**Hand-over after the visit: sack manipulator for a supplier of handling units**

The customer sells handling units to builders of mixers and sack-emptying stations, who fit them into their own lines. Operators there still lift sacks by hand. He wants a pneumatic lifting manipulator on a floor pillar, guided by one person, 150 a year.

- **Load:** paper sacks of powder up to 50 kg, at least 450 x 300 mm. They lie tight together on the pallet, and the paper must not be pierced.
- **Working area:** sack centres 1.25 to 1.8 m from the pillar's axis, with sack tops 0.25 to 1.0 m above the floor; 1.25 to 1.5 m out for tops up to 1.45 m. It must turn all round without limit.
- **Room:** machines stand on both sides. Above knee height, nothing but the sack may reach more than 0.5 m to either side of the line from pillar to sack, or 0.6 m behind the pillar's axis. Clear height is 3.8 m.
- **Feel:** 60 N of hand force at most to move a full sack, which must stay where it is left.
- **Failures:** if air, mains or a hose fails, a full sack must not come down faster than 0.7 m/s. If a sack tears off, the head must not rise faster than that.
- **Duty:** 600 sacks a shift, one shift, ten years. Dry, dusty hall, no explosion zone. EN 14238 applies.
- **Supplies:** air at 7 bar; 400 V three-phase, fused at 10 A.
- **Fixing:** four M20 anchors on a 670 mm square. Some builders carry the arm on their own frame, so it must come off the pillar at six M16 screws on a 200 mm circle.
- **Mass:** under 500 kg, for their hall cranes.
- **Price:** they expect to pay about €14,000. They will not pay for tooling.

The designer's answer:

**What sack, pallet and aisle ask**

A 50 kg sack weighs 490 N. The head and forearm add about 30 kg. Six hundred sacks a shift for ten years make about 1.5 million lifts, so the welds and the turning parts must be judged for fatigue. The narrow aisle speaks against an elbow that swings sideways, and the 0.6 m behind the pillar rules out a long tail.

**An arm that floats at any reach**

The simplest reach is an arm with two vertical hinges. To get to 1.8 m its links must add up to that. With two of 0.9 m, pulled in to 1.25 m, the elbow stands √(0.9² − 0.625²) = 0.65 m to the side, which is outside the 0.5 m allowed. A long and a short link stay narrower, but every move in or out then has to turn the long arm and its column as well.

I choose a pantograph in one upright plane. The arm is 1,470 mm long with a 240 mm crank. The forearm is 1,298.5 mm long with links 212 mm apart. Both ratios are 6.125, so shoulder, guide rollers and wrist stay in one line. The rollers run between level rails in a carrier that two levers and two upper links keep upright. Lifting the carrier lifts the sack. Moving the rollers along the rails moves the sack in or out on a level path, with no work against its weight.

The levers swing from −19° to +50°, which gives 1,470 × (sin 50° + sin 19°) = 1,605 mm of lift. The rollers travel 160 mm, or 980 mm at the sack. A buffer on the rocker meets the arm's hub before the elbow folds too far.

The arm is an 80 x 50 x 3 mm box section in S355. With 80 kg at its tip, 785 N × 1.0 m over 15.3 cm³ gives 51 MPa where the side plates end.

**Air to carry the sack**

A counterweight cannot carry a load that comes and goes. An air cylinder can, because its pressure follows the load. It stands behind the column and pulls down on the levers' tails, 240 mm from their pivot, so it works at the same 6.125 to 1. The sack asks 490 N × 6.125 = 3.0 kN. The empty machine asks about 1.7 kN, an estimate.

A 125 mm bore with a 32 mm rod has 11,470 mm² on the rod side. It needs 4.1 bar for the 4.7 kN and gives 6.9 kN at 6 bar. A 100 mm bore with the same rod gives only 4.2 kN at 6 bar and fails. The lift uses 265 mm of the 280 mm stroke, and rubber stops on the uprights end it before the piston does.

**Balancing the arm itself**

The arm and forearm must also balance, or the sack would drift in or out. A counterweight of about 41 kg sits 355 mm behind the shoulder. It is short of the need by about 110 N m (estimate), and closing that gap with steel takes about 30 kg more on the arm. A 40 mm air cylinder at a fixed 6.5 bar pulls the arm's tail with 717 N instead, on a lever of up to 146 mm. Two sprung pads in the roller pin damp what is left.

**Turning all round on a hollow spindle**

At 2.08 m the sack alone tips the pillar with 1,020 N m; with the machine's own weight I take 1,750 N m. Two 30214 taper roller bearings, 365 mm apart, see about 4.8 kN each from it. They are large because air and mains must rise through the spindle's 50 mm bore to a rotary union with slip rings. A plain cable would limit the turning.

Under the lower bearing the spindle is 70 mm outside and 50 mm inside. There 1,750 N m gives 70 MPa, reversing as the arm goes round. A ground 5 mm fillet eases that step. A disc brake of 250 N m holds the column when the stop button is pressed.

**Gripping paper without piercing it**

Side jaws need a gap between sacks, and needles pierce. Vacuum from above needs neither. Paper leaks, so I use a 0.75 kW side-channel blower, which moves much air at 25 kPa. The lip is 360 x 210 mm outside and encloses 312 x 162 mm. That holds 1.26 kN at 25 kPa and 1.0 kN at 20 kPa, twice the sack's weight. Below 20 kPa the controls lower the load, sound a whistle and start a back-up ejector.

**When air, mains or sack is lost**

Three valves sit in the cylinders' own ports and need no signal. One shuts the lift air in above 240 l/min. The lift cylinder's other side is full of oil, and a second valve shuts that in above 75 l/min. That flow over the 123 cm² piston, times 6.125, is 0.62 m/s at the head. After that the head only creeps. The third keeps the small cylinder's pressure. The stop button blocks the lift cylinder but leaves the blower running, so the sack stays on.

**Plate, tube and turned hubs**

No tooling is paid for, and 150 machines a year would not carry patterns or moulds. Levers, cheeks, uprights and forks are therefore laser-cut plate. Bearing bosses are turned, welded in and bored afterwards, so that weld distortion does not reach the seats. Pin holes in welded pairs of plates are reamed in line afterwards. The control housing is printed in PA12 powder. Swivel and valve body are turned aluminium, which keeps the head light.

**Lines to the head**

A 52 mm vacuum hose loops beneath the arm and runs between the forearm's two bars. One conduit takes six 3 mm air lines and the stop button's cable. The valves sit in one cabinet and the switchgear in another, both on the column, so that only air and mains pass the slewing joint.

**Building and servicing it**

The pillar is anchored first, then the spindle is bolted on and the column lowered over it. The pantograph is assembled on the bench and dropped between the uprights, and two shafts are pushed through. Cylinders, counterweight, cabinets, forearm and head follow. The union lifts out from above; its two leads have loose turns in the pillar. A pin locks the knuckle straight and is drawn to fold the forearm for transport.

**Check against the brief**

- **50 kg:** the lift is met by calculation, with 4.2 bar of 6 at the lowest point. The grip on leaky paper is to be tested; nothing pierces it. The lip fits inside 450 x 300 mm.
- **Working area:** met. 1.10 to 1.99 m (asked: 1.25 to 1.8) for tops from 0.25 to 1.0 m; 1.08 to 1.73 m (asked: 1.25 to 1.5) at 1.45 m. Turning is endless.
- **Room:** met with the cabinets shut: 0.32 m of 0.5 to the side, 0.42 m of 0.6 behind, about 3.4 m of 3.8 high. The air cabinet's door swings out to 0.61 m; the buyer must be asked whether service allows that.
- **Hand force, and staying where it is left:** to be tested; I expect about 50 N. The balance is worst low and far out; over 60 N, the counterweight must be changed.
- **Failures:** 50 kg come down at 0.41 m/s at most, and the head rises at about 0.6 m/s, by the valves' flows; to be tested. A lighter sack has less pressure under it and can sink faster before the air valve shuts. A valve for 350 l/min would hold 50 kg to 0.6 m/s, but let 20 kg reach about 0.9 m/s. I therefore set it at 240 l/min, which gives 0.9 × 240/350 = 0.62 m/s; still lighter sacks need a lower setting. The price is that 50 kg can't be lowered faster than 0.41 m/s in normal work either. If the mains fail, the ejector alone must hold the sack while it sinks; the paper's leakage has to be measured against its 40 m³/h. Missed for the vacuum hoses: if one tears or comes off, the sack falls. Before release, the vacuum must be held and fed at the head itself, and tested on leaky paper until the sack is down.
- **Ten years:** to be tested. The spindle's fillet is the tightest place worked out, with an estimated fatigue margin of 1.75; welds and bearing lives must follow before release. Bearings and cabinet doors are sealed against dust, but the guide rails lie open and need a wear test.
- **EN 14238:** to be assessed, clause by clause, before release.
- **Supplies:** met; 7 bar, and 2.5 A of 10 at 400 V.
- **Fixing:** met at both joints: four M20 anchors on a 670 mm square, six M16 screws on a 200 mm circle.
- **Mass:** estimated at 360 to 420 kg without the sack; to be weighed.
- **Price:** not costed; parts and labour must be priced against €14,000. Laser-cut plate, standard bearings and the printed housing serve it.
- **Vacuum hose:** it has little slack with the arm low and fully out, and must be tried there, to find how much longer its loop has to be.
- **Not yet in the model:** it still has the vacuum hose with little slack, and it lacks the means to hold and feed the vacuum at the head.

design.py (build123d, millimetres) builds the pieces and their assembly, and ends with product, the parts list, where each made piece names the folder of its shop programs. Its other words: bodies: what moves as one, the first standing still; joins: how the copies of a body hold; joints: a tree, each at 0 in the pose drawn; after: joints that move first; holds_by: the pair that keeps a setting, or hand, or load; stops: copies that meet at the end of a range; loops: pins that close a linkage; cables: drawn only; order: each copy with the way it comes from, and how far; show: about six seconds of the product at work; stands: false if it is held, hung or bolted down; mounted: what a wall, door or bench holds; comes_out: pulls right out; carries: the load of its use; yearly: how many are made in a year; spec: the ratings, loads, sizes and flows of such a product; drives: what moves each axis; tools: tool points with their payload; tolerances: datums, sizes and fits that matter, by piece. Part 1 of 6:

FILE: design.py
"""Pillar-mounted pneumatic sack manipulator: a slewing column, an air-balanced pantograph arm and a vacuum head."""

import math

from build123d import *


# ---------------------------------------------------------------- sizes
# The arm lies in the plane y = 0 and points to -x. "Near" is -y, "far" is +y.

# Pillar
BASE_SIDE, BASE_T, BASE_TURN = 750, 20, -27
ANCHOR_PITCH, ANCHOR_HOLE = 670, 22  # M20 anchors
PILLAR_D, PILLAR_WALL, PILLAR_TOP, PILLAR_FLANGE_T = 159, 4.5, 1007, 20
GUSSET_L, GUSSET_H, GUSSET_T, GUSSET_TOP = 175, 220, 10, 26
CHAIN_HOLE, CHAIN_AT, HOOK_W, HOOK_L, HOOK_DROOP = 16, (28, 190), 22, 56, 27
CHAIN_WIRE, CHAIN_W, CHAIN_PITCH, CHAIN_HANGING, CHAIN_LYING = 5, 20, 21, 8, 2
INLET_TURN, INLET_Z, BASE_EARTH, SHUT_OFF_L = 63, (60, 110), (120, 35), 76
PILLAR_SCREW_TURN, PILLAR_SCREW_Z = -164, 985
FLANGE_D, FLANGE_T, FLANGE_PCD, FLANGE_BOLTS = 232, 15, 200, 6
FLANGE_Z = PILLAR_TOP + PILLAR_FLANGE_T
REGISTER_D, REGISTER_L = 110, 6
NECK_D, NECK_TOP, NECK_HUB_D, FLARE_R = 118, 1155, 138, 8  # an 8 mm fillet weld on the hub carries the flare on to the neck; its bead is left off
NECK_HUB_H, NECK_BEVEL = FLANGE_T + FLARE_R + 1, 12  # the bevel under the flange is welded up to 2 mm short of the face
DISC_D, DISC_T = 350, 6
DISC_PILOT, DISC_PCD, DISC_SCREWS = 84, 102, 6
PLUNGER_R, PLUNGER_TURN, PLUNGER_THREAD_L = 134, -42, 26
RAMP_H, RAMP_ANGLE, RAMP_OUT, RAMP_FROM, RAMP_TO = 10, 30, 1.5, 55, 90  # under the foot plate's edges, for the plunger

# Slew bearings 30214, back to back
TAPER_BORE, TAPER_D, TAPER_T, CONE_W, CUP_W = 70, 125, 26.25, 24, 21
LOWER_TAPER_Z, UPPER_TAPER_Z = 1250, 1615
SEAL_T, SPINDLE_WAIST, WAIST_RAMP, SPINDLE_BORE, SPINDLE_TOP = 0.5, 68, 3, 50, 1660
CONE_SEAT_L = CONE_W + 2
SPINDLE_FILLET, CONE_RING_L, NECK_BORE, NECK_BORE_TOP = 5, 9, 92, 100
SPINDLE_STEP_Z = LOWER_TAPER_Z - SEAL_T - CONE_RING_L

# The rotary union drops into the spindle's bore and over a pin; the column's cap keeps it down
UNION_SEAT, UNION_SPIGOT_L, UNION_PLAY, UNION_FLOAT, UNION_PIN, UNION_PIN_R, UNION_PIN_IN = 51, 20, 0.2, 1.5, (5, 20), 29.5, 12
UNION_AIR_X, UNION_PLUG_X, UNION_PLUG_L, LEAD_LOOP_R, LEAD_LOOP_Z = -14, 10, 60, 52, 340

# Column
COLUMN_D, COLUMN_BORE, COLUMN_Z0, COLUMN_TOP = 140, 115, 1178, 1760
OUTLET_Z, OUTLET_TURNS = 1722, (-55, 115)
FOOT_Z, FOOT_T, FOOT_R, FOOT_ROOT, FOOT_END = 1185, 20, 100, (45, 88), (222, 52)
CALIPER_TURN, CALIPER_SCREW, CALIPER_GAP = 200, (108, 28), 1
FOOT_PIN, LUG_T, LUG_R, LUG_IN = (160, 1245), 12, 28, 35.5
FORK_T, FORK_FRONT, FORK_BACK, FORK_HALF = 20, -76, 78, 160
FORK_Z = COLUMN_TOP + FORK_T
CAP_SCREWS, TANG = (104, 140), (24, 8)
UPRIGHT_IN, UPRIGHT_T, UPRIGHT_FRONT, UPRIGHT_BACK = 105, 12, -68, 76
UPRIGHT_R, UPRIGHT_TOP = 52, 2280
COVER_T, COVER_DEPTH, COVER_LUGS = 2, 40, (70, 360)
WEB_X, WEB_T, STOP_PLATE_T = 65, 6, 5

# Pantograph
SHOULDER_Z, CRANK, ARM, SPACING = 2220, 240, 1470, 212
FOREARM = SPACING * ARM / CRANK  # keeps shoulder, rollers and wrist in one line
LIFT, LEAN = 8.5, 8  # arm above level, forearm ahead of plumb
LIFT_LOW, LIFT_HIGH = -19, 50
REACH_IN, REACH_OUT = -90, 70  # at the rollers; further out, the lowered arm's elbow would straighten
# The fold stop: a buffer on the rocker meets the arm's hub before the rollers come nearer to the shoulder than FOLD.
# The elbow then stays open 48 degrees or more, and head and sack pass in front of the power box
FOLD, HORN_W, FOLD_BUFFER_D, FOLD_BUFFER_L, FOLD_STUD_L, ROCKER_W, ROCKER_T = 185, 40, 40, 30, 16, 44, 15
LINK_W, LINK_T, LINK_IN, TAIL_W = 76, 20, 78, 62
BUFFER_D, BUFFER_CORE, BUFFER_L, BUFFER_LOW, BUFFER_HIGH = 50, 28, 20, 72, 100
BUFFER_SPIGOT_D, BUFFER_SPIGOT_L = 18, 4
CHEEK_IN, CHEEK_T, CHEEK_TOP, CHEEK_BOTTOM = 64, 12, 348, -62
BRIDGE_W, BRIDGE_T, BRIDGE_PITCH, TOP_BRIDGE_X, BOTTOM_BRIDGE_X = 74, 8, 25, 8, 97
RAIL, RAIL_L, RAIL_PITCH, RAIL_PLAY, RAIL_DOWEL = 20, 284, 84, 0.3, 8
ROLLER_D, ROLLER_W, ROLLER_IN, BUMPER_D, BUMPER_STUD = 47, 16, 42.5, 30, 16
ROLLER_PIN_L, PAD_STEM, PAD_BORE_L, PAD_T = 121, 12, 32, 3
ARM_H, ARM_W, ARM_WALL, ARM_FROM, ARM_TO = 80, 50, 3, 375, 1325
PLATE_T, ARM_FORK_L, ARM_FORK_H = 8, 275, 72
PLATE_IN = ARM_W / 2
PLATE_OUT = PLATE_IN + PLATE_T
HUB_D, HUB_L, BOSS_D, BOSS_L = 70, 84, 60, 46
TIE_H, TIE_WALL, TIE_GAP, TIE_FORK_L, TIE_FORK_H = 40, 2, 115, 215, 50
WEIGHT_AT, WEIGHT_D, WEIGHT_T, WEIGHT_DISCS, WEIGHT_ROD = (355, -30), 130, 20, 9, 20
ARM_CLIPS = (435, 723, 1027, 1305)

# An air cylinder at a fixed pressure pulls on the arm's tail, and makes up the 110 N m that the counterweight lacks, so that the load stays at any reach
BALANCER_FOOT, BALANCER_ON_ARM, BALANCER_SHUT, BALANCER_STROKE = (97, 1818), (145, 20), 300, 190
BALANCER_BORE, BALANCER_ROD_D, BALANCER_ROD_L, BALANCER_TUBE_L, BALANCER_PORT, BALANCER_EYE_W, CLEVIS_PIN = 40, 14, 258, 275, 32, 10, 10

# Pivots: bearings (bore, outside, width) and their circlips (groove, its width, thickness).
# The elbow and the arm's hub take a side pull on the head as a tilting moment, and have roller bearings of these sizes, NJ 204 and NJ 205
B6204, B6205, B6010 = (20, 47, 14), (25, 52, 15), (50, 80, 16)
CLIP_47, CLIP_52 = (49.5, 1.85, 1.75), (55, 2.15, 2)  # DIN 472
PIN, SHAFT, SHIM_T, SHAFT_SHIM_T, HEAD_D, HEAD_T = 20, 25, 2, 1, 28, 3
SLIP, PRESS, LEAD_IN = 0.02, 0.02, 0.5  # play of a pin and grip of a seat, on the diameter; chamfer at a bore's mouth
END_WASHER_D, END_WASHER_T, END_SCREW, DRAW = 34, 4, 10, 0.5
ROD_EYE_W, ROD_EYE_BORE = 37, 30

# Elbow and forearm, from the arm's tip down the forearm
ELBOW_HALF, ELBOW_T, ELBOW_IN, ELBOW_LEDGE, STRIP_L = 38, 4, 17, 2, 340
ELBOW_GUSSET_L, ELBOW_GUSSET_T = 50, 8
KNUCKLE, KNUCKLE_SWING = (-20, -410), 45
EYE_D, OUTER_EYE_D, OUTER_EYE_L, FRICTION_T, KNUCKLE_BOLT, EYE_POCKET = 64, 68, 78, 3, 20, (52, 20)
EYE_IN = BOSS_L / 2 + FRICTION_T
EYE_OUT = EYE_IN + OUTER_EYE_L
EYE_FLOOR = EYE_OUT - EYE_POCKET[1]
ZERO_PIN_D, ZERO_PIN_L, ZERO_PIN_AT = 8, 100, (-20.5, 0)  # locks the knuckle straight; it is drawn only to fold the forearm for transport
STOP_BAR_D, STOP_BAR_L, EYE_FLANK, EYE_BACK_ANGLE = 12, 96, 26, 45
CAP_D, CAP_L, CAP_LAP = 86, 72, 14
BAR_W, BAR_T, BAR_WALL, BAR_IN, BAR_FROM, BAR_TO = 50, 25, 2.5, 50, 480, 1250
BAR_OUT = BAR_IN + BAR_T
BAR_LUG_T = 20
BAR_LUG_IN = BAR_IN + (BAR_T - BAR_LUG_T) / 2
WRIST_SWING, WRIST_PIN, WRIST_BUSH, DOWEL = 55, 16, 18, 10
YOKE_T, YOKE_HALF, YOKE_END = 20, 50, 46
DOWEL_R = (YOKE_T + DOWEL) / 2 / math.cos(math.radians(WRIST_SWING))
CLIP_D, CLIP_REACH, CLIP_T = 20, 19, 1.5
HOSE_D, HOSE_CLIP_REACH, BAR_HOSE_STUD = 52, 42, -520
ELBOW_HOSE_STUD, ELBOW_HOSE_TURN, STUD_FOOT = (25, -332), 25, 2
RIVET_NUT_D, RIVET_NUT_HEAD, RIVET_NUT_L = 7, 9, 12  # M5, countersunk
ELBOW_CLIPS, BAR_CLIPS = ((-30, -105), (-14, -323)), ((-14, -536), (-14, -736))
JUNCTION_AT, STOP_BOX_AT, STOP_BOX_EARS = (-2, -840), (0, -945), 68
CONTROL_AT, CONTROL_W, CONTROL_H, CONTROL_DEPTH, CONTROL_WALL = (4, -1138), 90, 176, 46, 3
CONTROL_SCREWS, DIAL_Y, DIAL_D, DIAL_T, REGULATOR_NECK = ((-4, 50), (-4, -74)), -13, 92, 3, 36
RUN_BUTTON_Y = 28  # on the housing's back wall, under the fingers of the guiding hand
UPPER_SHEATH, LOWER_SHEATH, GROMMET_HOLE = 14, 12, 15  # round six 3 mm tubes with the stop button's cable, and without it

# Tool: heights above the floor
TOOL_TUBE_D, TOOL_BORE, TOOL_THREAD_Z, TUBE_SCREW_Z, SWIVEL_TOP_Z = 56, 38, 1024, 1048, 1062
HOUSING_D, HOUSING_TOP, HOUSING_Z, NOSE_D, NOSE_TOP = 148, 976, 890, 110, 918
RIB_GROOVES, SWIVEL_PCD, TOP_STEP_D = (962, 948, 934), 122, 104
VACUUM_TAP_Z = 993
SWIVEL_BEARING_Z, SWIVEL_BORE, SEAL_BORE, AIR_GROOVE_Z, O_RING_PITCH = 932, 32, 70, 908, 22
AIR_PORT_Z, AIR_PORT_TURN, AIR_WAY_R = 957, 30, 46  # the pilot air comes in above the circle that the release actuator sweeps
RELIEF_D, RELIEF_W, RELIEF_RAMP = 71.4, 7, 2.5  # the upper O-ring passes the air hole without touching it
CORD, GLAND_DEPTH, GLAND_W, TOP_RING_DROP = 2.4, 2, 3.15, 5.5  # O-rings and their grooves, ISO 3601-2
HEAD_FLANGE_D, HEAD_FLANGE_Z, HEAD_PCD, PASSAGE_R, PILOT_OUT_Z = 165, 846, 144, 25.5, 879
BODY_D, BODY_FOOT_D, BODY_BORE, BODY_FLANGE_T, FOOT_FLANGE_D, FOOT_FLANGE_T = 96, 76, 60, 10, 112, 12
GASKET_D, GASKET_T, GASKET_RECESS = 70, 2, 1.6
HEAD_TURN, VALVE_R, VALVE_D, VALVE_Z, VALVE_TOP, VALVE_BORE, VALVE_LIFT = 60, 105, 76, 780, 835, 44, 10
STUB_D, STUB_BORE, STUB_Z = 36, 32, 806
PLATE_Z, SUCTION_L, SUCTION_W, SUCTION_T, SUCTION_R, SUCTION_PCD = 748, 360, 210, 5, 22, 94
FRAME_W, RIM_T, LIP_FRAME_T, LIP_T, SCREEN_T, SACK_TURN = 24, 6, 8, 15, 3, 8
LIP_Z = PLATE_Z - SUCTION_T - LIP_FRAME_T - LIP_T
SCREEN_GAP = 5  # air passes round the screen's rim when the sack covers its holes
SCREEN_Z = PLATE_Z - SUCTION_T - SCREEN_GAP - SCREEN_T

# Cabinets: width, height, depth of the body
AIR_BOX, AIR_BOX_AT = (340, 400, 158), (12, -100, 1480)
POWER_BOX, POWER_BOX_AT = (325, 315, 173), (-465, 64, 1424)
SHEET, DOOR_DEPTH, DOOR_GAP, LOCK_IN, HINGE_IN = 1.5, 19, 3, 48, 70
HINGE_T, HINGE_OFF, HINGE_PIN, HINGE_PLAY = 10, 7, 5, 0.5
KEEPER_T, KEEPER_IN, KEEPER_REACH, CAM_L = 3, 3, 20, 40
LOCK_GRIP = DOOR_DEPTH + DOOR_GAP + KEEPER_IN + KEEPER_T
GEAR_PLATE_T, GEAR_GAP, BOX_EARTH, DOOR_EARTH = 6, 15, (143, -20), (120, -105)
LOOM_OFF, LOOM_IN_BOX, LOOM_ON_DOOR = 30, (80, 142), 10  # the door's wires
LOOM_X = POWER_BOX[0] / 2 - SHEET - LOOM_OFF
AIR_BOX_SCREWS, POWER_BOX_SCREWS = (130, 330), (220, 240)
AIR_GLANDS, BACK_GLANDS, POWER_GLANDS = ((100, 30), (140, 30)), ((-140, -164), (-140, -130)), ((145, 135), (145, 95), (110, 150))
CONDUIT_GLAND, EJECTOR_PORT, DRAIN_SADDLE, SADDLE_RIVETS = (20, 40), (-132, 125), (20, 100), 18
SIDE_GLAND, DRAIN_GLAND, VENT, VENT_D, EJECTOR_L = (165, 50), (-138, 95), (70, 85), 50, 110
BUTTON_PITCH, BUTTON_ROWS, ISOLATOR_Y, BUTTON_HOLE = 56, (-33, -100), 31, 22.5
DIN_RAILS, DIN_RAIL_L = (62, -62), 240  # EN 60715, 35 x 7.5
CABINET_PLATE_T, CABINET_RIBS = 6, (1400, 1540)
MOUNT_T, MOUNT_DEPTH, MOUNT_RISE, MOUNT_SCREW_PITCH, MOUNT_SCREW_OUT = 4, 55, 18, 112, 40
BEAM_Z, BEAM_H, BEAM_FLANGE_T, BEAM_HALF, BEAM_WEB_T, BEAM_WEB_IN = 1393, 120, 8, 50, 5, 35
BEAM_X = POWER_BOX_AT[0] + MOUNT_T
BLOWER_WEB_T, BLOWER_WEB_IN = 8, 32
BLOWER_X, BLOWER_SCREWS, BLOWER_PORT, BLOWER_PORT_Z, CHECK_VALVE_L = -285, (176, 60), (45, 70), 1586, 48
FILTER_AT, FILTER_PORT, FILTER_SCREWS, SHELF_Z, SHELF_T = (-56, 215), 26, (56, 90), 1615, 8
POSTS, POST_D, RISER_D, RISER_L = ((-140, 22), (-180, -18)), 20, 42, 300
CROSS_ARM, CROSS_TURN = 42, -45
CROSS_Z = BLOWER_PORT_Z + CHECK_VALVE_L + CROSS_ARM
# Valves on the air cabinet's gear plate: place, and pitch of their two screws. The room under the filter stays free, for its bowl to come off
VALVE_PLACES = {"filter": (Pos(-24, 124), 66), "empty": (Pos(56, 100), 48), "limiter": (Pos(126, 100), 48), "balancer": (Pos(-106, 42), 48), "booster": (Pos(114, -12), 80),
                "guide": (Pos(31, 2), 44), "dump": (Pos(-12, -159) * Rot(0, 0, -90), 44), "terminals": (Pos(118, -159), 48), "reservoir": (Pos(-92, -78), 92)}
SPOOL_BODY, SPOOL_PORT_PITCH, FITTING_L, BOWL_L = (32, 76, 40), 24, 20, 75  # the G3/8 valves, and the filter's bowl
# The logic valves clip on a rail, each with its width; the wide ones have two push-in sockets to each port
VALVE_RAIL, VALVE_RAIL_L, LOGIC_H, LOGIC_DEPTH, LOGIC_GAP, SOCKET_PITCH = (66, -86), 186, 70, 60, 2, 13
LOGIC_VALVES = {"brake": 18, "fault": 18, "threshold": 26, "interlock": 26, "selector": 18, "load": 26, "lowering": 18, "enable": 18}
# Switchgear in the power box: rail, place along it, width, height, depth and poles
SWITCHGEAR = {"Motor breaker": (0, -80, 45, 90, 75, 3), "Contactor": (0, -30, 45, 78, 85, 4), "Control fuse": (0, 20, 36, 84, 70, 2), "Power supply": (0, 75, 54, 90, 95, 4),
              "Safety relay": (1, -85, 22.5, 98, 100, 2), "Buffer module": (1, -52, 36, 90, 90, 2), "Terminal row": (1, 30, 120, 64, 44, 14)}

# Cylinder, 125 bore x 280 stroke, from its rear eye
BORE, STROKE, ROD_D, PISTON_W, CYLINDER_CAP, CYLINDER_FROM, CYLINDER_TO, ROD_L = 125, 280, 32, 50, 140, 50, 490, 466
TIE_ROD_PITCH, TIE_NUT_L, RUPTURE_L = 110, 10, 54
ROD_PORT_Z, CAP_PORT_Z = CYLINDER_TO - 24, CYLINDER_FROM + 24
# The cap side is full of oil, which flows to and from a vented tank on the cylinder's far side through the overspeed valve
TANK_Y, TANK_D, TANK_SEAT, TANK_NECK, STRAP_T = 140, 130, 36, 30, 3
TANK_L = CYLINDER_TO - CAP_PORT_Z - TANK_SEAT

WELD_GAP = 0.3  # on the diameter, where a round piece is welded into a hole
PITCH = {4: 0.7, 5: 0.8, 6: 1, 8: 1.25, 10: 1.5, 12: 1.75, 16: 2, 20: 2.5}


def towards(start, length, angle):
    return start[0] + length * math.cos(math.radians(angle)), start[1] + length * math.sin(math.radians(angle))


# Pivots in the arm's plane, as (x, z)
SHOULDER, LEVER_PIVOT = (0, SHOULDER_Z), (0, SHOULDER_Z - SPACING)
UPPER_STUB, LOWER_STUB = towards(SHOULDER, -CRANK, -LIFT), towards(LEVER_PIVOT, -CRANK, -LIFT)
ROD_PIN = towards(LEVER_PIVOT, CRANK, -LIFT)
TIP = towards(SHOULDER, -ARM, -LIFT)
TIE_PIN, WRIST, ROLLER_PIN = towards(TIP, SPACING, -90 - LEAN), towards(TIP, FOREARM, -90 - LEAN), towards(UPPER_STUB, SPACING, -90 - LEAN)
GUIDE = (ROLLER_PIN[0] - LOWER_STUB[0], ROLLER_PIN[1] - LOWER_STUB[1])  # middle of the guide, on the cheek
RAIL_YS = (GUIDE[1] - (ROLLER_D + RAIL) / 2, GUIDE[1] + (ROLLER_D + RAIL) / 2 + RAIL_PLAY)
BUMPERS = [(GUIDE[0] - reach - math.copysign((ROLLER_D + BUMPER_D) / 2, reach), GUIDE[1]) for reach in (REACH_OUT, REACH_IN)]
BALANCER_PIN = towards(towards(SHOULDER, BALANCER_ON_ARM[0], -LIFT), BALANCER_ON_ARM[1], 90 - LIFT)
LIFT_STOPS = [towards(towards(LEVER_PIVOT, along, -angle), (LINK_W + BUFFER_D) / 2, -90 - angle) for along, angle in ((-BUFFER_LOW, LIFT_LOW), (BUFFER_HIGH, LIFT_HIGH))]
HORN_L, HORN_ANGLE = FOLD - HUB_D / 2 - FOLD_BUFFER_L, math.degrees(math.asin((SPACING ** 2 + FOLD ** 2 - CRANK ** 2) / (2 * SPACING * FOLD)))
HORN_END = Pos(0, -SPACING, ROCKER_T / 2) * Rot(0, 0, HORN_ANGLE) * Pos(HORN_L, 0) * Rot(0, 90, 0)
STOP_BAR_R = (OUTER_EYE_D + STOP_BAR_D) / 2
STOP_BAR_ANGLES = (90 + KNUCKLE_SWING + math.degrees(math.asin((EYE_FLANK + STOP_BAR_D / 2) / STOP_BAR_R)),
                   90 - KNUCKLE_SWING - EYE_BACK_ANGLE - math.degrees(math.asin(STOP_BAR_D / 2 / STOP_BAR_R)))
# The uprights' crown, and the lean of their back edge, which runs into it
CROWN = (UPRIGHT_FRONT + UPRIGHT_R, UPRIGHT_TOP - UPRIGHT_R - FORK_Z)
BACK_L = math.sqrt((UPRIGHT_BACK - CROWN[0]) ** 2 + CROWN[1] ** 2 - UPRIGHT_R ** 2)
BACK_LEAN = math.degrees(math.atan2(UPRIGHT_BACK - CROWN[0], CROWN[1]) - math.atan2(UPRIGHT_R, BACK_L))


# ---------------------------------------------------------------- sketches and features
UP = (Align.CENTER, Align.CENTER, Align.MIN)
DOWN = (Align.CENTER, Align.CENTER, Align.MAX)
CUT = Mode.SUBTRACT


def outline(*corners):
    """A flat outline through (x, y) corners; a third number rounds that corner."""
    with BuildSketch() as sketch:
        Polygon(*[c[:2] for c in corners], align=None)
        for x, y, radius in (c for c in corners if len(c) > 2):
            fillet(sketch.vertices().sort_by_distance((x, y, 0))[0], radius)
    return sketch.sketch


def half_section(*corners):
    """The half section of a round piece through (diameter, z) corners; a third number chamfers that corner."""
    points = [Vector(c[0] / 2, c[1]) for c in corners]
    path = []
    for k, (corner, here) in enumerate(zip(corners, points)):
        neighbours = (points[k - 1], points[(k + 1) % len(points)])
        path += [here + (other - here).normalized() * corner[2] for other in neighbours] if len(corner) > 2 else [here]
    with BuildSketch(Plane.XZ) as sketch:
        Polygon(*[(p.X, p.Y) for p in path], align=None)
    return sketch.sketch


def ring_section(outside, bore, length, edge=0.4):
    return half_section((bore, 0, edge), (outside, 0, edge), (outside, length, edge), (bore, length, edge))


def tapped_hole(size, depth, pitch=None):
    """A blind tapped hole below z = 0: the thread, the tap drill's run-on and its point."""
    pitch = pitch or PITCH[size]
    core, drilled = size - pitch, depth + 2 * pitch
    with BuildPart() as hole:
        revolve(half_section((0, 0), (size, 0), (size, -depth), (core, -depth), (core, -drilled), (0, -drilled - 0.3 * core)), Axis.Z)
    return hole.part


def dowel_hole(size, depth):
    """A blind reamed hole below z = 0, with the drill's run-on and its point."""
    core = round(size - 0.2, 1)
    with BuildPart() as hole:
        revolve(half_section((0, 0), (size, 0), (size, -depth), (core, -depth), (core, -depth - 1), (0, -depth - 1 - 0.3 * core)), Axis.Z)
    return hole.part


def pin_hole(diameter, length):
    """A reamed hole from z = 0 up, with a lead-in at each mouth."""
    mouth = diameter + 2 * LEAD_IN
    with BuildPart() as hole:
        revolve(half_section((0, 0), (mouth, 0), (diameter, LEAD_IN), (diameter, length - LEAD_IN), (mouth, length), (0, length)), Axis.Z)
    return hole.part


def facing(point, outward, across=None):
    """A place on a face, with z out of it."""
    return Location(Plane(point, x_dir=across, z_dir=outward))


def radial(radius, turn, z):
    """A place on a round face about z, with z out of it."""
    return Rot(0, 0, turn) * Pos(radius, 0, z) * Rot(0, 90, 0)


def grid(width, height):
    return [(x * width / 2, y * height / 2) for y in (-1, 1) for x in (-1, 1)]


def circle_of(diameter, count, start=0):
    return [towards((0, 0), diameter / 2, start + k * 360 / count) for k in range(count)]


# ---------------------------------------------------------------- pillar
def make_base_plate():
    with BuildPart() as plate:
        with BuildSketch():
            RectangleRounded(BASE_SIDE, BASE_SIDE, 6)
            Circle(PILLAR_D / 2 - PILLAR_WALL - 2, mode=CUT)  # drains the pillar
            with Locations(*grid(ANCHOR_PITCH, ANCHOR_PITCH)):
                Circle(ANCHOR_HOLE / 2, mode=CUT)
        extrude(amount=BASE_T)
    return plate.part


def make_pillar():
    with BuildPart() as pillar:
        with BuildSketch():
            Circle(PILLAR_D / 2)
            Circle(PILLAR_D / 2 - PILLAR_WALL, mode=CUT)
        extrude(amount=PILLAR_TOP - BASE_T)
        for z, size in zip(INLET_Z, (16, 20)):
            with Locations(radial(PILLAR_D / 2, 0, z - BASE_T)):
                Hole(size / 2, 2 * PILLAR_WALL)  # M16 x 1.5 for the shut-off valve, M20 x 1.5 for the mains socket
        with Locations(radial(PILLAR_D / 2, PILLAR_SCREW_TURN - INLET_TURN, PILLAR_SCREW_Z - BASE_T)):
            Hole(10 / 2, 2 * PILLAR_WALL)  # M10
    return pillar.part


def gusset_outline():
    return outline((0, 0), (GUSSET_L, 0), (GUSSET_L, 12), (GUSSET_TOP, GUSSET_H, 12), (0, GUSSET_H))


def make_gusset():
    with BuildPart() as gusset:
        extrude(gusset_outline(), GUSSET_T)
    return gusset.part


def make_chain_gusset():
    with BuildPart() as gusset:
        extrude(gusset_outline(), GUSSET_T)
        with Locations(CHAIN_AT):
            Hole(CHAIN_HOLE / 2)
    return gusset.part


def make_pillar_flange():
    with BuildPart() as flange:
        Cylinder(FLANGE_D / 2, PILLAR_FLANGE_T, align=UP)
        Hole((REGISTER_D + 0.6) / 2)
        with Locations(*circle_of(FLANGE_PCD, FLANGE_BOLTS)):
            Hole(16 / 2)  # M16
    return flange.part


def make_neck_flange():
    with BuildPart() as flange:
        bore, hub, top = REGISTER_D + 0.2, NECK_HUB_D, NECK_HUB_H
        revolve(half_section((bore, 0, NECK_BEVEL), (FLANGE_D, 0, 1), (FLANGE_D, FLANGE_T, 1), (hub, FLANGE_T), (hub, top), (bore, top, 1)), Axis.Z)
        fillet(flange.edges().filter_by(GeomType.CIRCLE).filter_by(lambda e: abs(e.radius - hub / 2) < 0.01).sort_by(Axis.Z)[0], FLARE_R)
        with Locations(*circle_of(FLANGE_PCD, FLANGE_BOLTS)):
            Hole(17.5 / 2)
    return flange.part


def make_spindle():
    """The neck and the hollow spindle in one; z = 0 is the face of the flange. The lower cone drops over the waist and is pressed on; the upper one slides."""
    step, neck, lower, top = SPINDLE_STEP_Z - FLANGE_Z, NECK_TOP - FLANGE_Z, LOWER_TAPER_Z - SEAL_T - FLANGE_Z, SPINDLE_TOP - FLANGE_Z
    upper, relief = UPPER_TAPER_Z + TAPER_T - CONE_SEAT_L - FLANGE_Z, UPPER_TAPER_Z + TAPER_T - 4.15 - FLANGE_Z
    with BuildPart() as spindle:
        revolve(half_section((SPINDLE_BORE, NECK_BORE_TOP), (NECK_BORE, NECK_BORE_TOP), (NECK_BORE, -REGISTER_L, 1),
                             (REGISTER_D, -REGISTER_L, 1), (REGISTER_D, NECK_HUB_H), (NECK_D, NECK_HUB_H), (NECK_D, neck, 1),
                             (DISC_PILOT, neck), (DISC_PILOT, step, 0.3), (TAPER_BORE + PRESS, step), (TAPER_BORE + PRESS, lower + CONE_SEAT_L),
                             (SPINDLE_WAIST, lower + CONE_SEAT_L + WAIST_RAMP), (SPINDLE_WAIST, upper - WAIST_RAMP), (TAPER_BORE - SLIP, upper),
                             (TAPER_BORE - SLIP, relief), (TAPER_BORE - 3, relief), (TAPER_BORE - 3, relief + 4.15), (TAPER_BORE, relief + 4.15),
                             (TAPER_BORE, top, 1.5), (UNION_SEAT, top, LEAD_IN), (UNION_SEAT, top - UNION_SPIGOT_L - 2), (SPINDLE_BORE, top - UNION_SPIGOT_L - 2)), Axis.Z)  # M70 x 2
        fillet(spindle.edges().filter_by(GeomType.CIRCLE).filter_by_position(Axis.Z, step - 0.01, step + 0.01).sort_by(SortBy.RADIUS)[0], SPINDLE_FILLET)
        with Locations((UNION_PIN_R, 0, top)):
            add(dowel_hole(UNION_PIN[0] - PRESS, UNION_PIN_IN), mode=CUT)
        with Locations(*[(x, y, neck) for x, y in circle_of(DISC_PCD, DISC_SCREWS)]):
            add(tapped_hole(8, 16), mode=CUT)
    return spindle.part


def make_cone_ring():
    """Bridges the spindle's fillet, and gives the seal and the lower cone a square seat"""
    bore = TAPER_BORE + 0.2
    with BuildPart() as part:
        revolve(half_section((bore, 0, SPINDLE_FILLET), (DISC_PILOT, 0, 0.3), (DISC_PILOT, CONE_RING_L, 0.3), (bore, CONE_RING_L, 0.3)), Axis.Z)
    return part.part


def make_brake_disc():
    with BuildPart() as disc:
        Cylinder(DISC_D / 2, DISC_T, align=UP)
        Hole((DISC_PILOT + 0.4) / 2)
        with Locations(*circle_of(DISC_PCD, DISC_SCREWS)):
            Hole(9 / 2)
        with Locations((PLUNGER_R, 0)):
            Hole(16 / 2)  # M16 x 1.5 for the parking plunger
    return disc.part


# ---------------------------------------------------------------- column
def make_column_tube():
    length, seat, relief = COLUMN_TOP - COLUMN_Z0, TAPER_D - 2 * PRESS, TAPER_D + 1
    lower, upper = LOWER_TAPER_Z + TAPER_T - COLUMN_Z0, UPPER_TAPER_Z - COLUMN_Z0
    lower_mouth, upper_mouth = lower - CUP_W - 2, upper + CUP_W + 2
    with BuildPart() as tube:
        revolve(half_section((relief, 0, 1), (COLUMN_D, 0, 1), (COLUMN_D, length, 1), (relief, length, 1), (relief, upper_mouth + 1), (seat, upper_mouth), (seat, upper),
                             (COLUMN_BORE, upper), (COLUMN_BORE, lower), (seat, lower), (seat, lower_mouth), (relief, lower_mouth - 1)), Axis.Z)
        with Locations(*[radial(COLUMN_D / 2, turn, OUTLET_Z - COLUMN_Z0) for turn in OUTLET_TURNS]):
            Hole(16 / 2, 12)  # M16 x 1.5 for the glands
    return tube.part


TAIL_ANGLE = math.degrees(math.atan2(FOOT_END[1] - FOOT_ROOT[1], FOOT_END[0] - FOOT_ROOT[0]))
RAMP_RUN = RAMP_H / math.tan(math.radians(RAMP_ANGLE))
RAMP_ATS = [Pos(FOOT_ROOT[0], way * FOOT_ROOT[1]) * Rot(0, 0, way * TAIL_ANGLE) * Pos((RAMP_FROM + RAMP_TO) / 2, way * RAMP_OUT) for way in (-1, 1)]


def make_foot_plate():
    (root, wide), (end, narrow) = FOOT_ROOT, FOOT_END
    with BuildPart() as plate:
        with BuildSketch():
            with Locations(Rot(0, 0, CALIPER_TURN) * Pos(CALIPER_SCREW[0] - 24, 0)):
                RectangleRounded(90, 92, 10)
            Circle(PLUNGER_R - 8, mode=Mode.INTERSECT)  # the caliper's ear passes inside the plunger's pin
            Circle(FOOT_R)
            add(outline((root, -wide), (end, -narrow, 12), (end, narrow, 12), (root, wide)))
            Circle((COLUMN_D + WELD_GAP) / 2, mode=CUT)
        extrude(amount=FOOT_T)
        with Locations(*[Rot(0, 0, CALIPER_TURN) * Pos(CALIPER_SCREW[0], way * CALIPER_SCREW[1]) for way in (-1, 1)]):
            Hole(10 / 2)  # M10
        with Locations((PLUNGER_R, 0)):
            Hole(11 / 2)  # takes the parking plunger
        for at in RAMP_ATS:  # the pin rides down a ramp and under the plate, until it finds its hole
            with BuildSketch(Plane(at)):
                SlotCenterToCenter(RAMP_TO - RAMP_FROM, 2 * RAMP_RUN)
            extrude(amount=RAMP_H - 0.5, taper=90 - RAMP_ANGLE, mode=CUT)
    return plate.part


def make_cylinder_lug():
    drop = FOOT_PIN[1] - FOOT_Z - FOOT_T
    with BuildPart() as lug:
        with BuildSketch():
            Circle(LUG_R)
            add(outline((-70, -drop), (LUG_R, -drop), (LUG_R, 0), towards((0, 0), LUG_R, 135), (-70, 10 - drop)))
        extrude(amount=LUG_T)
        add(pin_hole(SHAFT, LUG_T), mode=CUT)
    return lug.part


def make_fork_base():
    with BuildPart() as plate:
        extrude(outline((FORK_FRONT, -FORK_HALF, 5), (FORK_BACK, -FORK_HALF, 5), (FORK_BACK, FORK_HALF, 5), (FORK_FRONT, FORK_HALF, 5)), FORK_T)
        Hole((TAPER_D + 1) / 2)  # lets the upper bearing in
        with Locations(*[facing((x, y, FORK_T), (0, 0, 1)) for x, y in grid(*CAP_SCREWS)]):
            add(tapped_hole(5, 10), mode=CUT)
    return plate.part


def make_column_cap():
    """Closes the column, and keeps the union's rotor turning with it"""
    with BuildPart() as cap:
        with BuildSketch():
            RectangleRounded(TAPER_D + 3, CAP_SCREWS[1] + 20, 8)
            Rectangle(TANG[0] + 0.6, TANG[1] + 0.6, mode=CUT)
            with Locations(*grid(*CAP_SCREWS)):
                Circle(5.5 / 2, mode=CUT)
        extrude(amount=2)
    return cap.part


def upright_outline(inset=0.0, below=0.0):
    """The upright from the fork base up, or what lies that far inside its front, crown and back."""
    back = towards((UPRIGHT_BACK, 0), inset, 180 + BACK_LEAN)
    foot = towards(back, -(below + back[1]) / math.cos(math.radians(BACK_LEAN)), 90 + BACK_LEAN)
    with BuildSketch() as sketch:
        with BuildLine():
            crown = CenterArc(CROWN, UPRIGHT_R - inset, BACK_LEAN, 180 - BACK_LEAN)
            Polyline(crown @ 1, (UPRIGHT_FRONT + inset, -below), foot, crown @ 0)
        make_face()
    return sketch.sketch


def make_upright():
    with BuildPart() as upright:
        extrude(upright_outline(), UPRIGHT_T)
        with Locations(*[(x, z - FORK_Z) for x, z in (SHOULDER, LEVER_PIVOT)]):
            add(pin_hole(SHAFT, UPRIGHT_T), mode=CUT)
        with Locations(*[(x, z - FORK_Z) for x, z in LIFT_STOPS]):
            Hole(13.5 / 2)
    return upright.part


def make_stop_plate():
    with BuildPart() as plate:
        extrude(outline((-66, 78, 45), (62, 78, 25), (54, 196, 5), (-66, 196, 5)), STOP_PLATE_T)
        with Locations(*[(x, z - FORK_Z) for x, z in LIFT_STOPS]):
            Hole((BUFFER_SPIGOT_D + 0.3) / 2)
    return plate.part


def make_fork_web():
    with BuildPart() as web:
        side = [(UPRIGHT_IN, 0), (UPRIGHT_IN, 72), (LINK_IN - 6, 72, 8), (LINK_IN - 6, 190, 8)]
        extrude(outline(*side, *[(-c[0], *c[1:]) for c in reversed(side)]), WEB_T)
    return web.part


def make_balancer_lug():
    web = WEB_X + WEB_T - BALANCER_FOOT[0]
    with BuildPart() as lug:
        with BuildSketch():
            Circle(13)
            add(outline((web, -32), towards((0, 0), 13, -40), towards((0, 0), 13, 70), (web, 25)))
            Circle((CLEVIS_PIN + 0.2) / 2, mode=CUT)
        extrude(amount=PLATE_T)
    return lug.part


def on_back_edge(along, inset=0.0):
    """A place on the upright's back edge, with x out of it."""
    return Pos(*towards(towards((UPRIGHT_BACK, 0), along, 90 + BACK_LEAN), -inset, BACK_LEAN)) * Rot(0, 0, BACK_LEAN)


def make_cover_rim():
    with BuildPart() as rim:
        with BuildSketch():
            add(upright_outline())
            add(upright_outline(COVER_T, 1), mode=CUT)
            with Locations(on_back_edge(0)):
                Rectangle(400, 2, mode=CUT)
            with Locations((UPRIGHT_FRONT, 0)):
                Rectangle(20, 2, mode=CUT)
        extrude(amount=COVER_DEPTH)
        with Locations(*[on_back_edge(along) * Pos(0, 0, COVER_DEPTH / 2) * Rot(0, 90, 0) for along in COVER_LUGS]):
            Hole(6.6 / 2, 2 * COVER_T)
    return rim.part


def make_cover_face():
    with BuildPart() as face:
        extrude(upright_outline(0, -1), COVER_T)
    return face.part


def make_cover_lug():
    with BuildPart() as lug:
        extrude(outline((-COVER_DEPTH / 2, -12), (12, -12, 4), (12, 12, 4), (-COVER_DEPTH / 2, 12)), 8)
        Hole(6 / 2)  # M6
    return lug.part


def make_buffer_hub():
    """Its spigot sits in the stop plate and takes the shear off the bolt."""
    with BuildPart() as hub:
        revolve(half_section((12, -BUFFER_SPIGOT_L), (BUFFER_SPIGOT_D, -BUFFER_SPIGOT_L, 0.5), (BUFFER_SPIGOT_D, 0), (BUFFER_CORE, 0, 1), (BUFFER_CORE, BUFFER_L),
                             (BUFFER_CORE + 4, BUFFER_L), (BUFFER_CORE + 4, BUFFER_L + 2, 0.5), (12, BUFFER_L + 2)), Axis.Z)  # M12
    return hub.part


def make_cabinet_rib():
    with BuildPart() as rib:
        with BuildSketch():
            add(outline((-48, AIR_BOX_AT[1] + CABINET_PLATE_T), (60, AIR_BOX_AT[1] + CABINET_PLATE_T), (60, -20), (-48, -20)))
            Circle(COLUMN_D / 2, mode=CUT)
        extrude(amount=8)
    return rib.part


def make_cabinet_plate():
    with BuildPart() as plate:
        with BuildSketch():
            RectangleRounded(AIR_BOX_SCREWS[0] + 30, AIR_BOX_SCREWS[1] + 30, 8)
            RectangleRounded(100, 96, 12, mode=CUT)
        extrude(amount=CABINET_PLATE_T)
        with Locations(*grid(*AIR_BOX_SCREWS)):
            Hole(9 / 2)
    return plate.part


def beam_flange_outline():
    with BuildSketch() as sketch:
        add(outline((BEAM_X, -BEAM_HALF), (-20, -BEAM_HALF), (-20, BEAM_HALF), (BEAM_X, BEAM_HALF)))
        Circle(COLUMN_D / 2, mode=CUT)
    return sketch.sketch


def make_beam_bottom():
    with BuildPart() as flange:
        extrude(beam_flange_outline(), BEAM_FLANGE_T)
        with Locations((BEAM_X + 40, 0)):
            Hole(10 / 2)  # vent
    return flange.part


def make_beam_top():
    with BuildPart() as flange:
        extrude(beam_flange_outline(), BEAM_FLANGE_T)
        with Locations(*POSTS):
            Hole((10 + WELD_GAP) / 2)
    return flange.part


def beam_web_outline(inside):
    end, half = -math.sqrt((COLUMN_D / 2) ** 2 - inside ** 2), BEAM_H / 2 - BEAM_FLANGE_T
    return outline((BEAM_X, -half), (end, -half), (end, half), (BEAM_X, half))


def make_beam_web():
    with BuildPart() as web:
        extrude(beam_web_outline(BEAM_WEB_IN), BEAM_WEB_T)
    return web.part


def make_blower_web():
    with BuildPart() as web:
        extrude(beam_web_outline(BLOWER_WEB_IN), BLOWER_WEB_T)
        with Locations(*[(BLOWER_X + x, y) for x, y in grid(*BLOWER_SCREWS)]):
            Hole(8 / 2)  # M8
    return web.part


MOUNT_HOLES = [(x, y - MOUNT_RISE) for x, y in grid(*POWER_BOX_SCREWS)]
MOUNT_WINDOW_AT, MOUNT_WINDOW = (68, -MOUNT_RISE), (130, 190, 15)  # beside the beam
MOUNT_SCREW_ONS = [facing((-POWER_BOX[0] / 2, way * MOUNT_SCREW_PITCH / 2, MOUNT_SCREW_OUT), (-1, 0, 0)) for way in (-1, 1)]


def make_box_mount():
    width, height, _ = POWER_BOX
    with BuildPart() as mount:
        with BuildSketch(Plane.XZ):
            add(outline((-width / 2, 0, 3 * MOUNT_T), (width / 2, 0, 3 * MOUNT_T), (width / 2, MOUNT_DEPTH), (width / 2 - MOUNT_T, MOUNT_DEPTH), (width / 2 - MOUNT_T, MOUNT_T, 2 * MOUNT_T),
                        (MOUNT_T - width / 2, MOUNT_T, 2 * MOUNT_T), (MOUNT_T - width / 2, MOUNT_DEPTH), (-width / 2, MOUNT_DEPTH)))
        extrude(amount=height / 2, both=True)
        with Locations(*MOUNT_HOLES):
            Hole(9 / 2)
        with BuildSketch():
            with Locations(MOUNT_WINDOW_AT):
                RectangleRounded(*MOUNT_WINDOW)
        extrude(amount=MOUNT_T, mode=CUT)
        with Locations(*MOUNT_SCREW_ONS):
            Hole(8 / 2, 2 * MOUNT_T)  # M8
    return mount.part


def make_shelf_post():
    length = SHELF_Z - BEAM_Z - BEAM_H
    with BuildPart() as post:
        revolve(half_section((0, -7), (10, -7, 1), (10, 0), (POST_D, 0, 0.5), (POST_D, length, 0.5), (0, length)), Axis.Z)
        with Locations((0, 0, length)):
            add(tapped_hole(8, 16), mode=CUT)
    return post.part


def make_filter_shelf():
    (x, y), (near, far) = FILTER_AT, POSTS
    with BuildPart() as shelf:
        with BuildSketch():
            with Locations(FILTER_AT):
                Circle(68)
            add(outline((far[0] - 32, far[1] - 8, 14), (far[0] + 14, far[1] - 26, 14), (near[0] + 26, near[1] - 8, 14), (x + 30, y - 30), (x - 50, y + 10)))
            with Locations((x - FILTER_PORT, y), (x + FILTER_PORT, y)):
                Circle(RISER_D / 2 - 1, mode=CUT)
            with Locations(*POSTS):
                Circle(9 / 2, mode=CUT)
            with Locations(*[(x + u, y + v) for u, v in grid(*FILTER_SCREWS)]):
                Circle(6.6 / 2, mode=CUT)
        extrude(amount=SHELF_T)
    return shelf.part


def make_riser():
    with BuildPart() as riser:
        with BuildSketch():
            Circle(RISER_D / 2)
            Circle(RISER_D / 2 - 2, mode=CUT)
        extrude(amount=RISER_L)
    return riser.part


# ---------------------------------------------------------------- cabinets
def tray(width, height, depth):
    """A tray folded up from one sheet, open towards +z; its corners are closed by welding."""
    with BuildPart() as part:  # the corners' weld beads are left off
        Box(width, height, depth, align=UP)
        fillet(part.edges().group_by(Axis.Z)[0], 2 * SHEET)
        with BuildPart(mode=CUT) as room:
            with Locations((0, 0, SHEET)):
                Box(width - 2 * SHEET, height - 2 * SHEET, depth, align=UP)
            fillet(room.edges().group_by(Axis.Z)[0], SHEET)
        with GridLocations(width, height, 2, 2):
            Box(4 * SHEET, 4 * SHEET, 2 * depth, mode=CUT)
    return part.part


def on_wall(x, y, along, depth):
    """A place on the air cabinet's side wall (x) or its roof or floor (y), with z out of it."""
    return facing((x * AIR_BOX[0] / 2 if x else along, y * AIR_BOX[1] / 2 if y else along, depth), (x, y, 0), (0, 0, 1))


def make_air_cabinet():
    with BuildPart() as cabinet:
        add(tray(*AIR_BOX))
        with Locations(*grid(*AIR_BOX_SCREWS)):
            Hole(9 / 2)
        with Locations(EJECTOR_PORT):
            Hole(33.5 / 2, 5)
        with Locations(*BACK_GLANDS, *[on_wall(0, 1, *at) for at in AIR_GLANDS], on_wall(1, 0, *SIDE_GLAND), on_wall(0, -1, *DRAIN_GLAND)):
            Hole(16.5 / 2, 5)
        with Locations(on_wall(0, 1, *CONDUIT_GLAND)):
            Hole(32.5 / 2, 5)
        with Locations(on_wall(0, -1, *VENT)):
            Hole((VENT_D + 0.5) / 2, 5)
        with Locations(*[on_wall(-1, 0, *DRAIN_SADDLE) * Pos(way * SADDLE_RIVETS / 2, 0) for way in (-1, 1)]):
            Hole(3.1 / 2, 5)
    return cabinet.part


def make_air_door():
    """Its face lies on z = 0, seen from inside."""
    with BuildPart() as door:
        add(tray(*AIR_BOX[:2], DOOR_DEPTH))
        with Locations((AIR_BOX[0] / 2 - LOCK_IN, 0)):
            Hole(BUTTON_HOLE / 2)
    return door.part


def make_power_box():
    with BuildPart() as box:
        add(tray(*POWER_BOX))
        with Locations(*grid(*POWER_BOX_SCREWS)):
            Hole(9 / 2)
        with Locations(*[facing((x, -POWER_BOX[1] / 2, z), (0, 1, 0)) for x, z in POWER_GLANDS]):
            Hole(16.5 / 2, 5)
    return box.part


BUTTONS = [(k * BUTTON_PITCH, y) for y in BUTTON_ROWS for k in (-1, 0, 1)]


def make_power_door():
    with BuildPart() as door:
        add(tray(*POWER_BOX[:2], DOOR_DEPTH))
        with Locations((POWER_BOX[0] / 2 - LOCK_IN, 0)):
            Hole(BUTTON_HOLE / 2)
        with Locations(*BUTTONS, (0, ISOLATOR_Y)):
            Hole(BUTTON_HOLE / 2)  # IEC 60947-5-1, 22 mm
    return door.part


def hinge_outline():
    """Welded on by one flank; the other stops the door at 180 degrees."""
    with BuildSketch() as sketch:
        Circle(HINGE_OFF - 0.5)
        add(outline((-HINGE_OFF, -3), (-HINGE_OFF, -16), (HINGE_OFF, -16), (HINGE_OFF, -3)))
    return sketch.sketch


def make_hinge_lug():
    with BuildPart() as lug:
        extrude(hinge_outline(), HINGE_T)
        Hole((HINGE_PIN - PRESS) / 2)
    return lug.part


def make_door_lug():
    with BuildPart() as lug:
        extrude(hinge_outline(), HINGE_T)
        Hole((HINGE_PIN + 0.2) / 2)
    return lug.part


def make_lock_keeper():
    with BuildPart() as keeper:
        extrude(outline((SHEET, -25), (KEEPER_REACH, -18, 5), (KEEPER_REACH, 18, 5), (SHEET, 25)), KEEPER_T)
    return keeper.part


VALVE_SCREW_ONS = [at * Pos(way * pitch / 2, 0) for at, pitch in VALVE_PLACES.values() for way in (-1, 1)]
VALVE_RAIL_SCREWS = [(VALVE_RAIL[0] + way * (VALVE_RAIL_L / 2 - 10), VALVE_RAIL[1]) for way in (-1, 1)]


def make_air_gear_plate():
    with BuildPart() as plate:
        extrude(outline((-84, -188, 5), (160, -188, 5), (160, 182, 5), (-84, 182, 5), (-84, 60, 5), (-146, 60, 5), (-146, -96, 5), (-84, -96, 5)), GEAR_PLATE_T)
        with Locations(*grid(*AIR_BOX_SCREWS)):
            Hole(9 / 2)
        with Locations(*VALVE_SCREW_ONS, *VALVE_RAIL_SCREWS):
            Hole(5 / 2)  # M5
    return plate.part


def make_power_gear_plate():
    with BuildPart() as plate:
        with BuildSketch():
            RectangleRounded(POWER_BOX_SCREWS[0] + 30, POWER_BOX_SCREWS[1] + 30, 5)
        extrude(amount=GEAR_PLATE_T)
        with Locations(*grid(*POWER_BOX_SCREWS)):
            Hole(9 / 2)
        with Locations(*[(way * (DIN_RAIL_L / 2 - 10), y) for y in DIN_RAILS for way in (-1, 1)]):
            Hole(5 / 2)  # M5
    return plate.part

# ---------------------------------------------------------------- lift: levers, links and carrier
def bearing_pocket(bearing):
    """A seat from the link's inner face, z = 0, down to a lip that touches the outer ring only."""
    seat, lip, width = bearing[1] - PRESS, bearing[1] - 8, bearing[2]
    with BuildPart() as pocket:
        revolve(half_section((0, 0), (seat + 2 * LEAD_IN, 0), (seat, -LEAD_IN), (seat, -width), (lip, -width), (lip, -LINK_T), (0, -LINK_T)), Axis.Z)
    return pocket.part


def make_lever():
    with BuildPart() as lever:
        with BuildSketch():
            with Locations((-CRANK, 0)):
                Circle(LINK_W / 2)
            knee, end = BUFFER_HIGH + 25, CRANK + 28
            add(outline((-CRANK, -LINK_W / 2), (knee, -LINK_W / 2), (knee + 30, -TAIL_W / 2), (end, -TAIL_W / 2, 8), (end, TAIL_W / 2, 8), (knee + 30, TAIL_W / 2), (knee, LINK_W / 2), (-CRANK, LINK_W / 2)))
        extrude(amount=-LINK_T)
        add(bearing_pocket(B6205), mode=CUT)
        with Locations((-CRANK, 0)):
            add(bearing_pocket(B6204), mode=CUT)
        with Locations((CRANK, 0, -LINK_T)):
            add(pin_hole(SHAFT, LINK_T), mode=CUT)
    return lever.part


def make_upper_link():
    with BuildPart() as link:
        with BuildSketch():
            with Locations((-CRANK / 2, 0)):
                SlotCenterToCenter(CRANK, LINK_W)
        extrude(amount=-LINK_T)
        add(bearing_pocket(B6205), mode=CUT)
        with Locations((-CRANK, 0)):
            add(bearing_pocket(B6204), mode=CUT)
    return link.part


RAIL_SCREWS = [(k - 1.5) * RAIL_PITCH for k in range(4)]
RAIL_DOWELS = [-RAIL_PITCH, RAIL_PITCH]
BRIDGE_SCREWS = [k * BRIDGE_PITCH for k in (-1, 0, 1)]


def make_far_cheek():
    """Its origin is the lower stub's axis on the inner face."""
    with BuildPart() as cheek:
        extrude(outline((-205, -14, 10), (-159, CHEEK_BOTTOM, 10), (185, CHEEK_BOTTOM, 3), (185, CHEEK_BOTTOM + 8, 3), (123, 15, 20), (123, 102, 20), (75, 241, 30),
                        (TOP_BRIDGE_X + BRIDGE_W / 2, CHEEK_TOP), (TOP_BRIDGE_X - BRIDGE_W / 2, CHEEK_TOP), (-205, 86, 20)), -CHEEK_T)
        with Locations((0, 0), (0, SPACING)):
            CounterSinkHole(PIN / 2, HEAD_D / 2, counter_sink_angle=90)
        with Locations(*[(GUIDE[0] + x, y) for x in RAIL_SCREWS for y in RAIL_YS]):
            add(tapped_hole(6, 7.5), mode=CUT)
        with Locations(*[(GUIDE[0] + x, y) for x in RAIL_DOWELS for y in RAIL_YS]):
            Hole((RAIL_DOWEL - PRESS) / 2)
        with Locations(*BUMPERS):
            Hole((BUMPER_STUD + WELD_GAP) / 2)
        with Locations(*[facing((middle + x, y, -CHEEK_T / 2), (0, way, 0)) for middle, y, way in ((TOP_BRIDGE_X, CHEEK_TOP, 1), (BOTTOM_BRIDGE_X, CHEEK_BOTTOM, -1)) for x in BRIDGE_SCREWS]):
            add(tapped_hole(6, 14), mode=CUT)
    return cheek.part


def make_near_cheek():
    with BuildPart() as cheek:
        add(mirror(make_far_cheek(), Plane.XY, mode=Mode.PRIVATE))
    return cheek.part


def make_bridge():
    with BuildPart() as bridge:
        with BuildSketch():
            RectangleRounded(BRIDGE_W, 2 * (CHEEK_IN + CHEEK_T) + 2, 3)
        extrude(amount=BRIDGE_T)
        with Locations(*[(x, way * (CHEEK_IN + CHEEK_T / 2)) for x in BRIDGE_SCREWS for way in (-1, 1)]):
            Hole(6.6 / 2)
    return bridge.part


def make_guide_rail():
    """The roller runs on its +y face."""
    with BuildPart() as rail:
        Box(RAIL_L, RAIL, RAIL, align=UP)
        with Locations(*[(x, 0, RAIL) for x in RAIL_SCREWS]):
            CounterBoreHole(6.6 / 2, 11 / 2, 6)
        with Locations(*[(x, 0) for x in RAIL_DOWELS]):
            Hole((RAIL_DOWEL - PRESS) / 2)  # reamed with the cheek, once the rollers' play is set
    return rail.part


def make_bumper_stud():
    """Plug-welded into its cheek and ground flush"""
    with BuildPart() as stud:
        Cylinder(BUMPER_STUD / 2, CHEEK_T + RAIL, align=UP)
    return stud.part


def make_stub_pin():
    length, tight = CHEEK_T + SHIM_T + B6204[2] + SHIM_T - DRAW, PIN + 2 * PRESS
    with BuildPart() as pin:
        revolve(half_section((END_SCREW, 0), (HEAD_D - 1, 0), (HEAD_D - 1, 0.5), (tight, (HEAD_D - tight) / 2), (tight, CHEEK_T - 0.5), (PIN - SLIP, CHEEK_T - 0.5),
                             (PIN - SLIP, length, 0.8), (END_SCREW, length)), Axis.Z)  # M10 through
    return pin.part


def shaft(length):
    """A ground shaft, tapped at both ends for its end washers."""
    with BuildPart() as part:
        revolve(half_section((0, -length / 2), (SHAFT - SLIP, -length / 2, 1), (SHAFT - SLIP, length / 2, 1), (0, length / 2)), Axis.Z)
        with Locations(*[facing((0, 0, way * length / 2), (0, 0, way)) for way in (-1, 1)]):
            add(tapped_hole(END_SCREW, 20), mode=CUT)
    return part.part


def make_main_shaft():
    with BuildPart() as part:
        add(shaft(2 * (UPRIGHT_IN + UPRIGHT_T) - DRAW))
    return part.part


def make_rod_pin():
    with BuildPart() as part:
        add(shaft(2 * (LINK_IN + LINK_T) - DRAW))
    return part.part


def make_foot_pin():
    with BuildPart() as part:
        add(shaft(2 * (LUG_IN + LUG_T)))
    return part.part


def make_end_washer():
    with BuildPart() as washer:
        Cylinder(END_WASHER_D / 2, END_WASHER_T, align=UP)
        Hole(11 / 2)
    return washer.part


def shaft_sleeve(length):
    return ring_section(SHAFT + 7, SHAFT + 0.2, length)


def make_outer_sleeve():
    with BuildPart() as sleeve:
        revolve(shaft_sleeve(UPRIGHT_IN - SHAFT_SHIM_T - LINK_IN - B6205[2]), Axis.Z)
    return sleeve.part


def make_lever_sleeve():
    with BuildPart() as sleeve:
        revolve(shaft_sleeve(2 * LINK_IN), Axis.Z)
    return sleeve.part


def make_link_sleeve():
    with BuildPart() as sleeve:
        revolve(shaft_sleeve(LINK_IN - HUB_L / 2), Axis.Z)
    return sleeve.part


def make_hub_sleeve():
    with BuildPart() as sleeve:
        revolve(shaft_sleeve(HUB_L - 2 * B6205[2]), Axis.Z)
    return sleeve.part


def make_rod_sleeve():
    with BuildPart() as sleeve:
        revolve(ring_section(ROD_EYE_BORE + 6, SHAFT + 0.2, LINK_IN - (ROD_EYE_W + 1) / 2), Axis.Z)
    return sleeve.part


def make_tank_strap():
    """Steadies the oil tank's neck from two of the cylinder's tie rods"""
    half = TIE_ROD_PITCH / 2
    with BuildPart() as strap:
        extrude(outline((-half - 15, half - 15, 6), (half + 15, half - 15, 6), (half + 15, half + 15, 10), (22, TANK_Y + 26, 16), (-22, TANK_Y + 26, 16), (-half - 15, half + 15, 10)), STRAP_T)
        with Locations((-half, half), (half, half)):
            Hole(14.5 / 2)
        with Locations((0, TANK_Y)):
            Hole((TANK_NECK + 0.6) / 2)
    return strap.part


def make_eye_bush():
    with BuildPart() as bush:
        revolve(ring_section(ROD_EYE_BORE - 0.06, SHAFT + 0.1, ROD_EYE_W + 1), Axis.Z)
    return bush.part
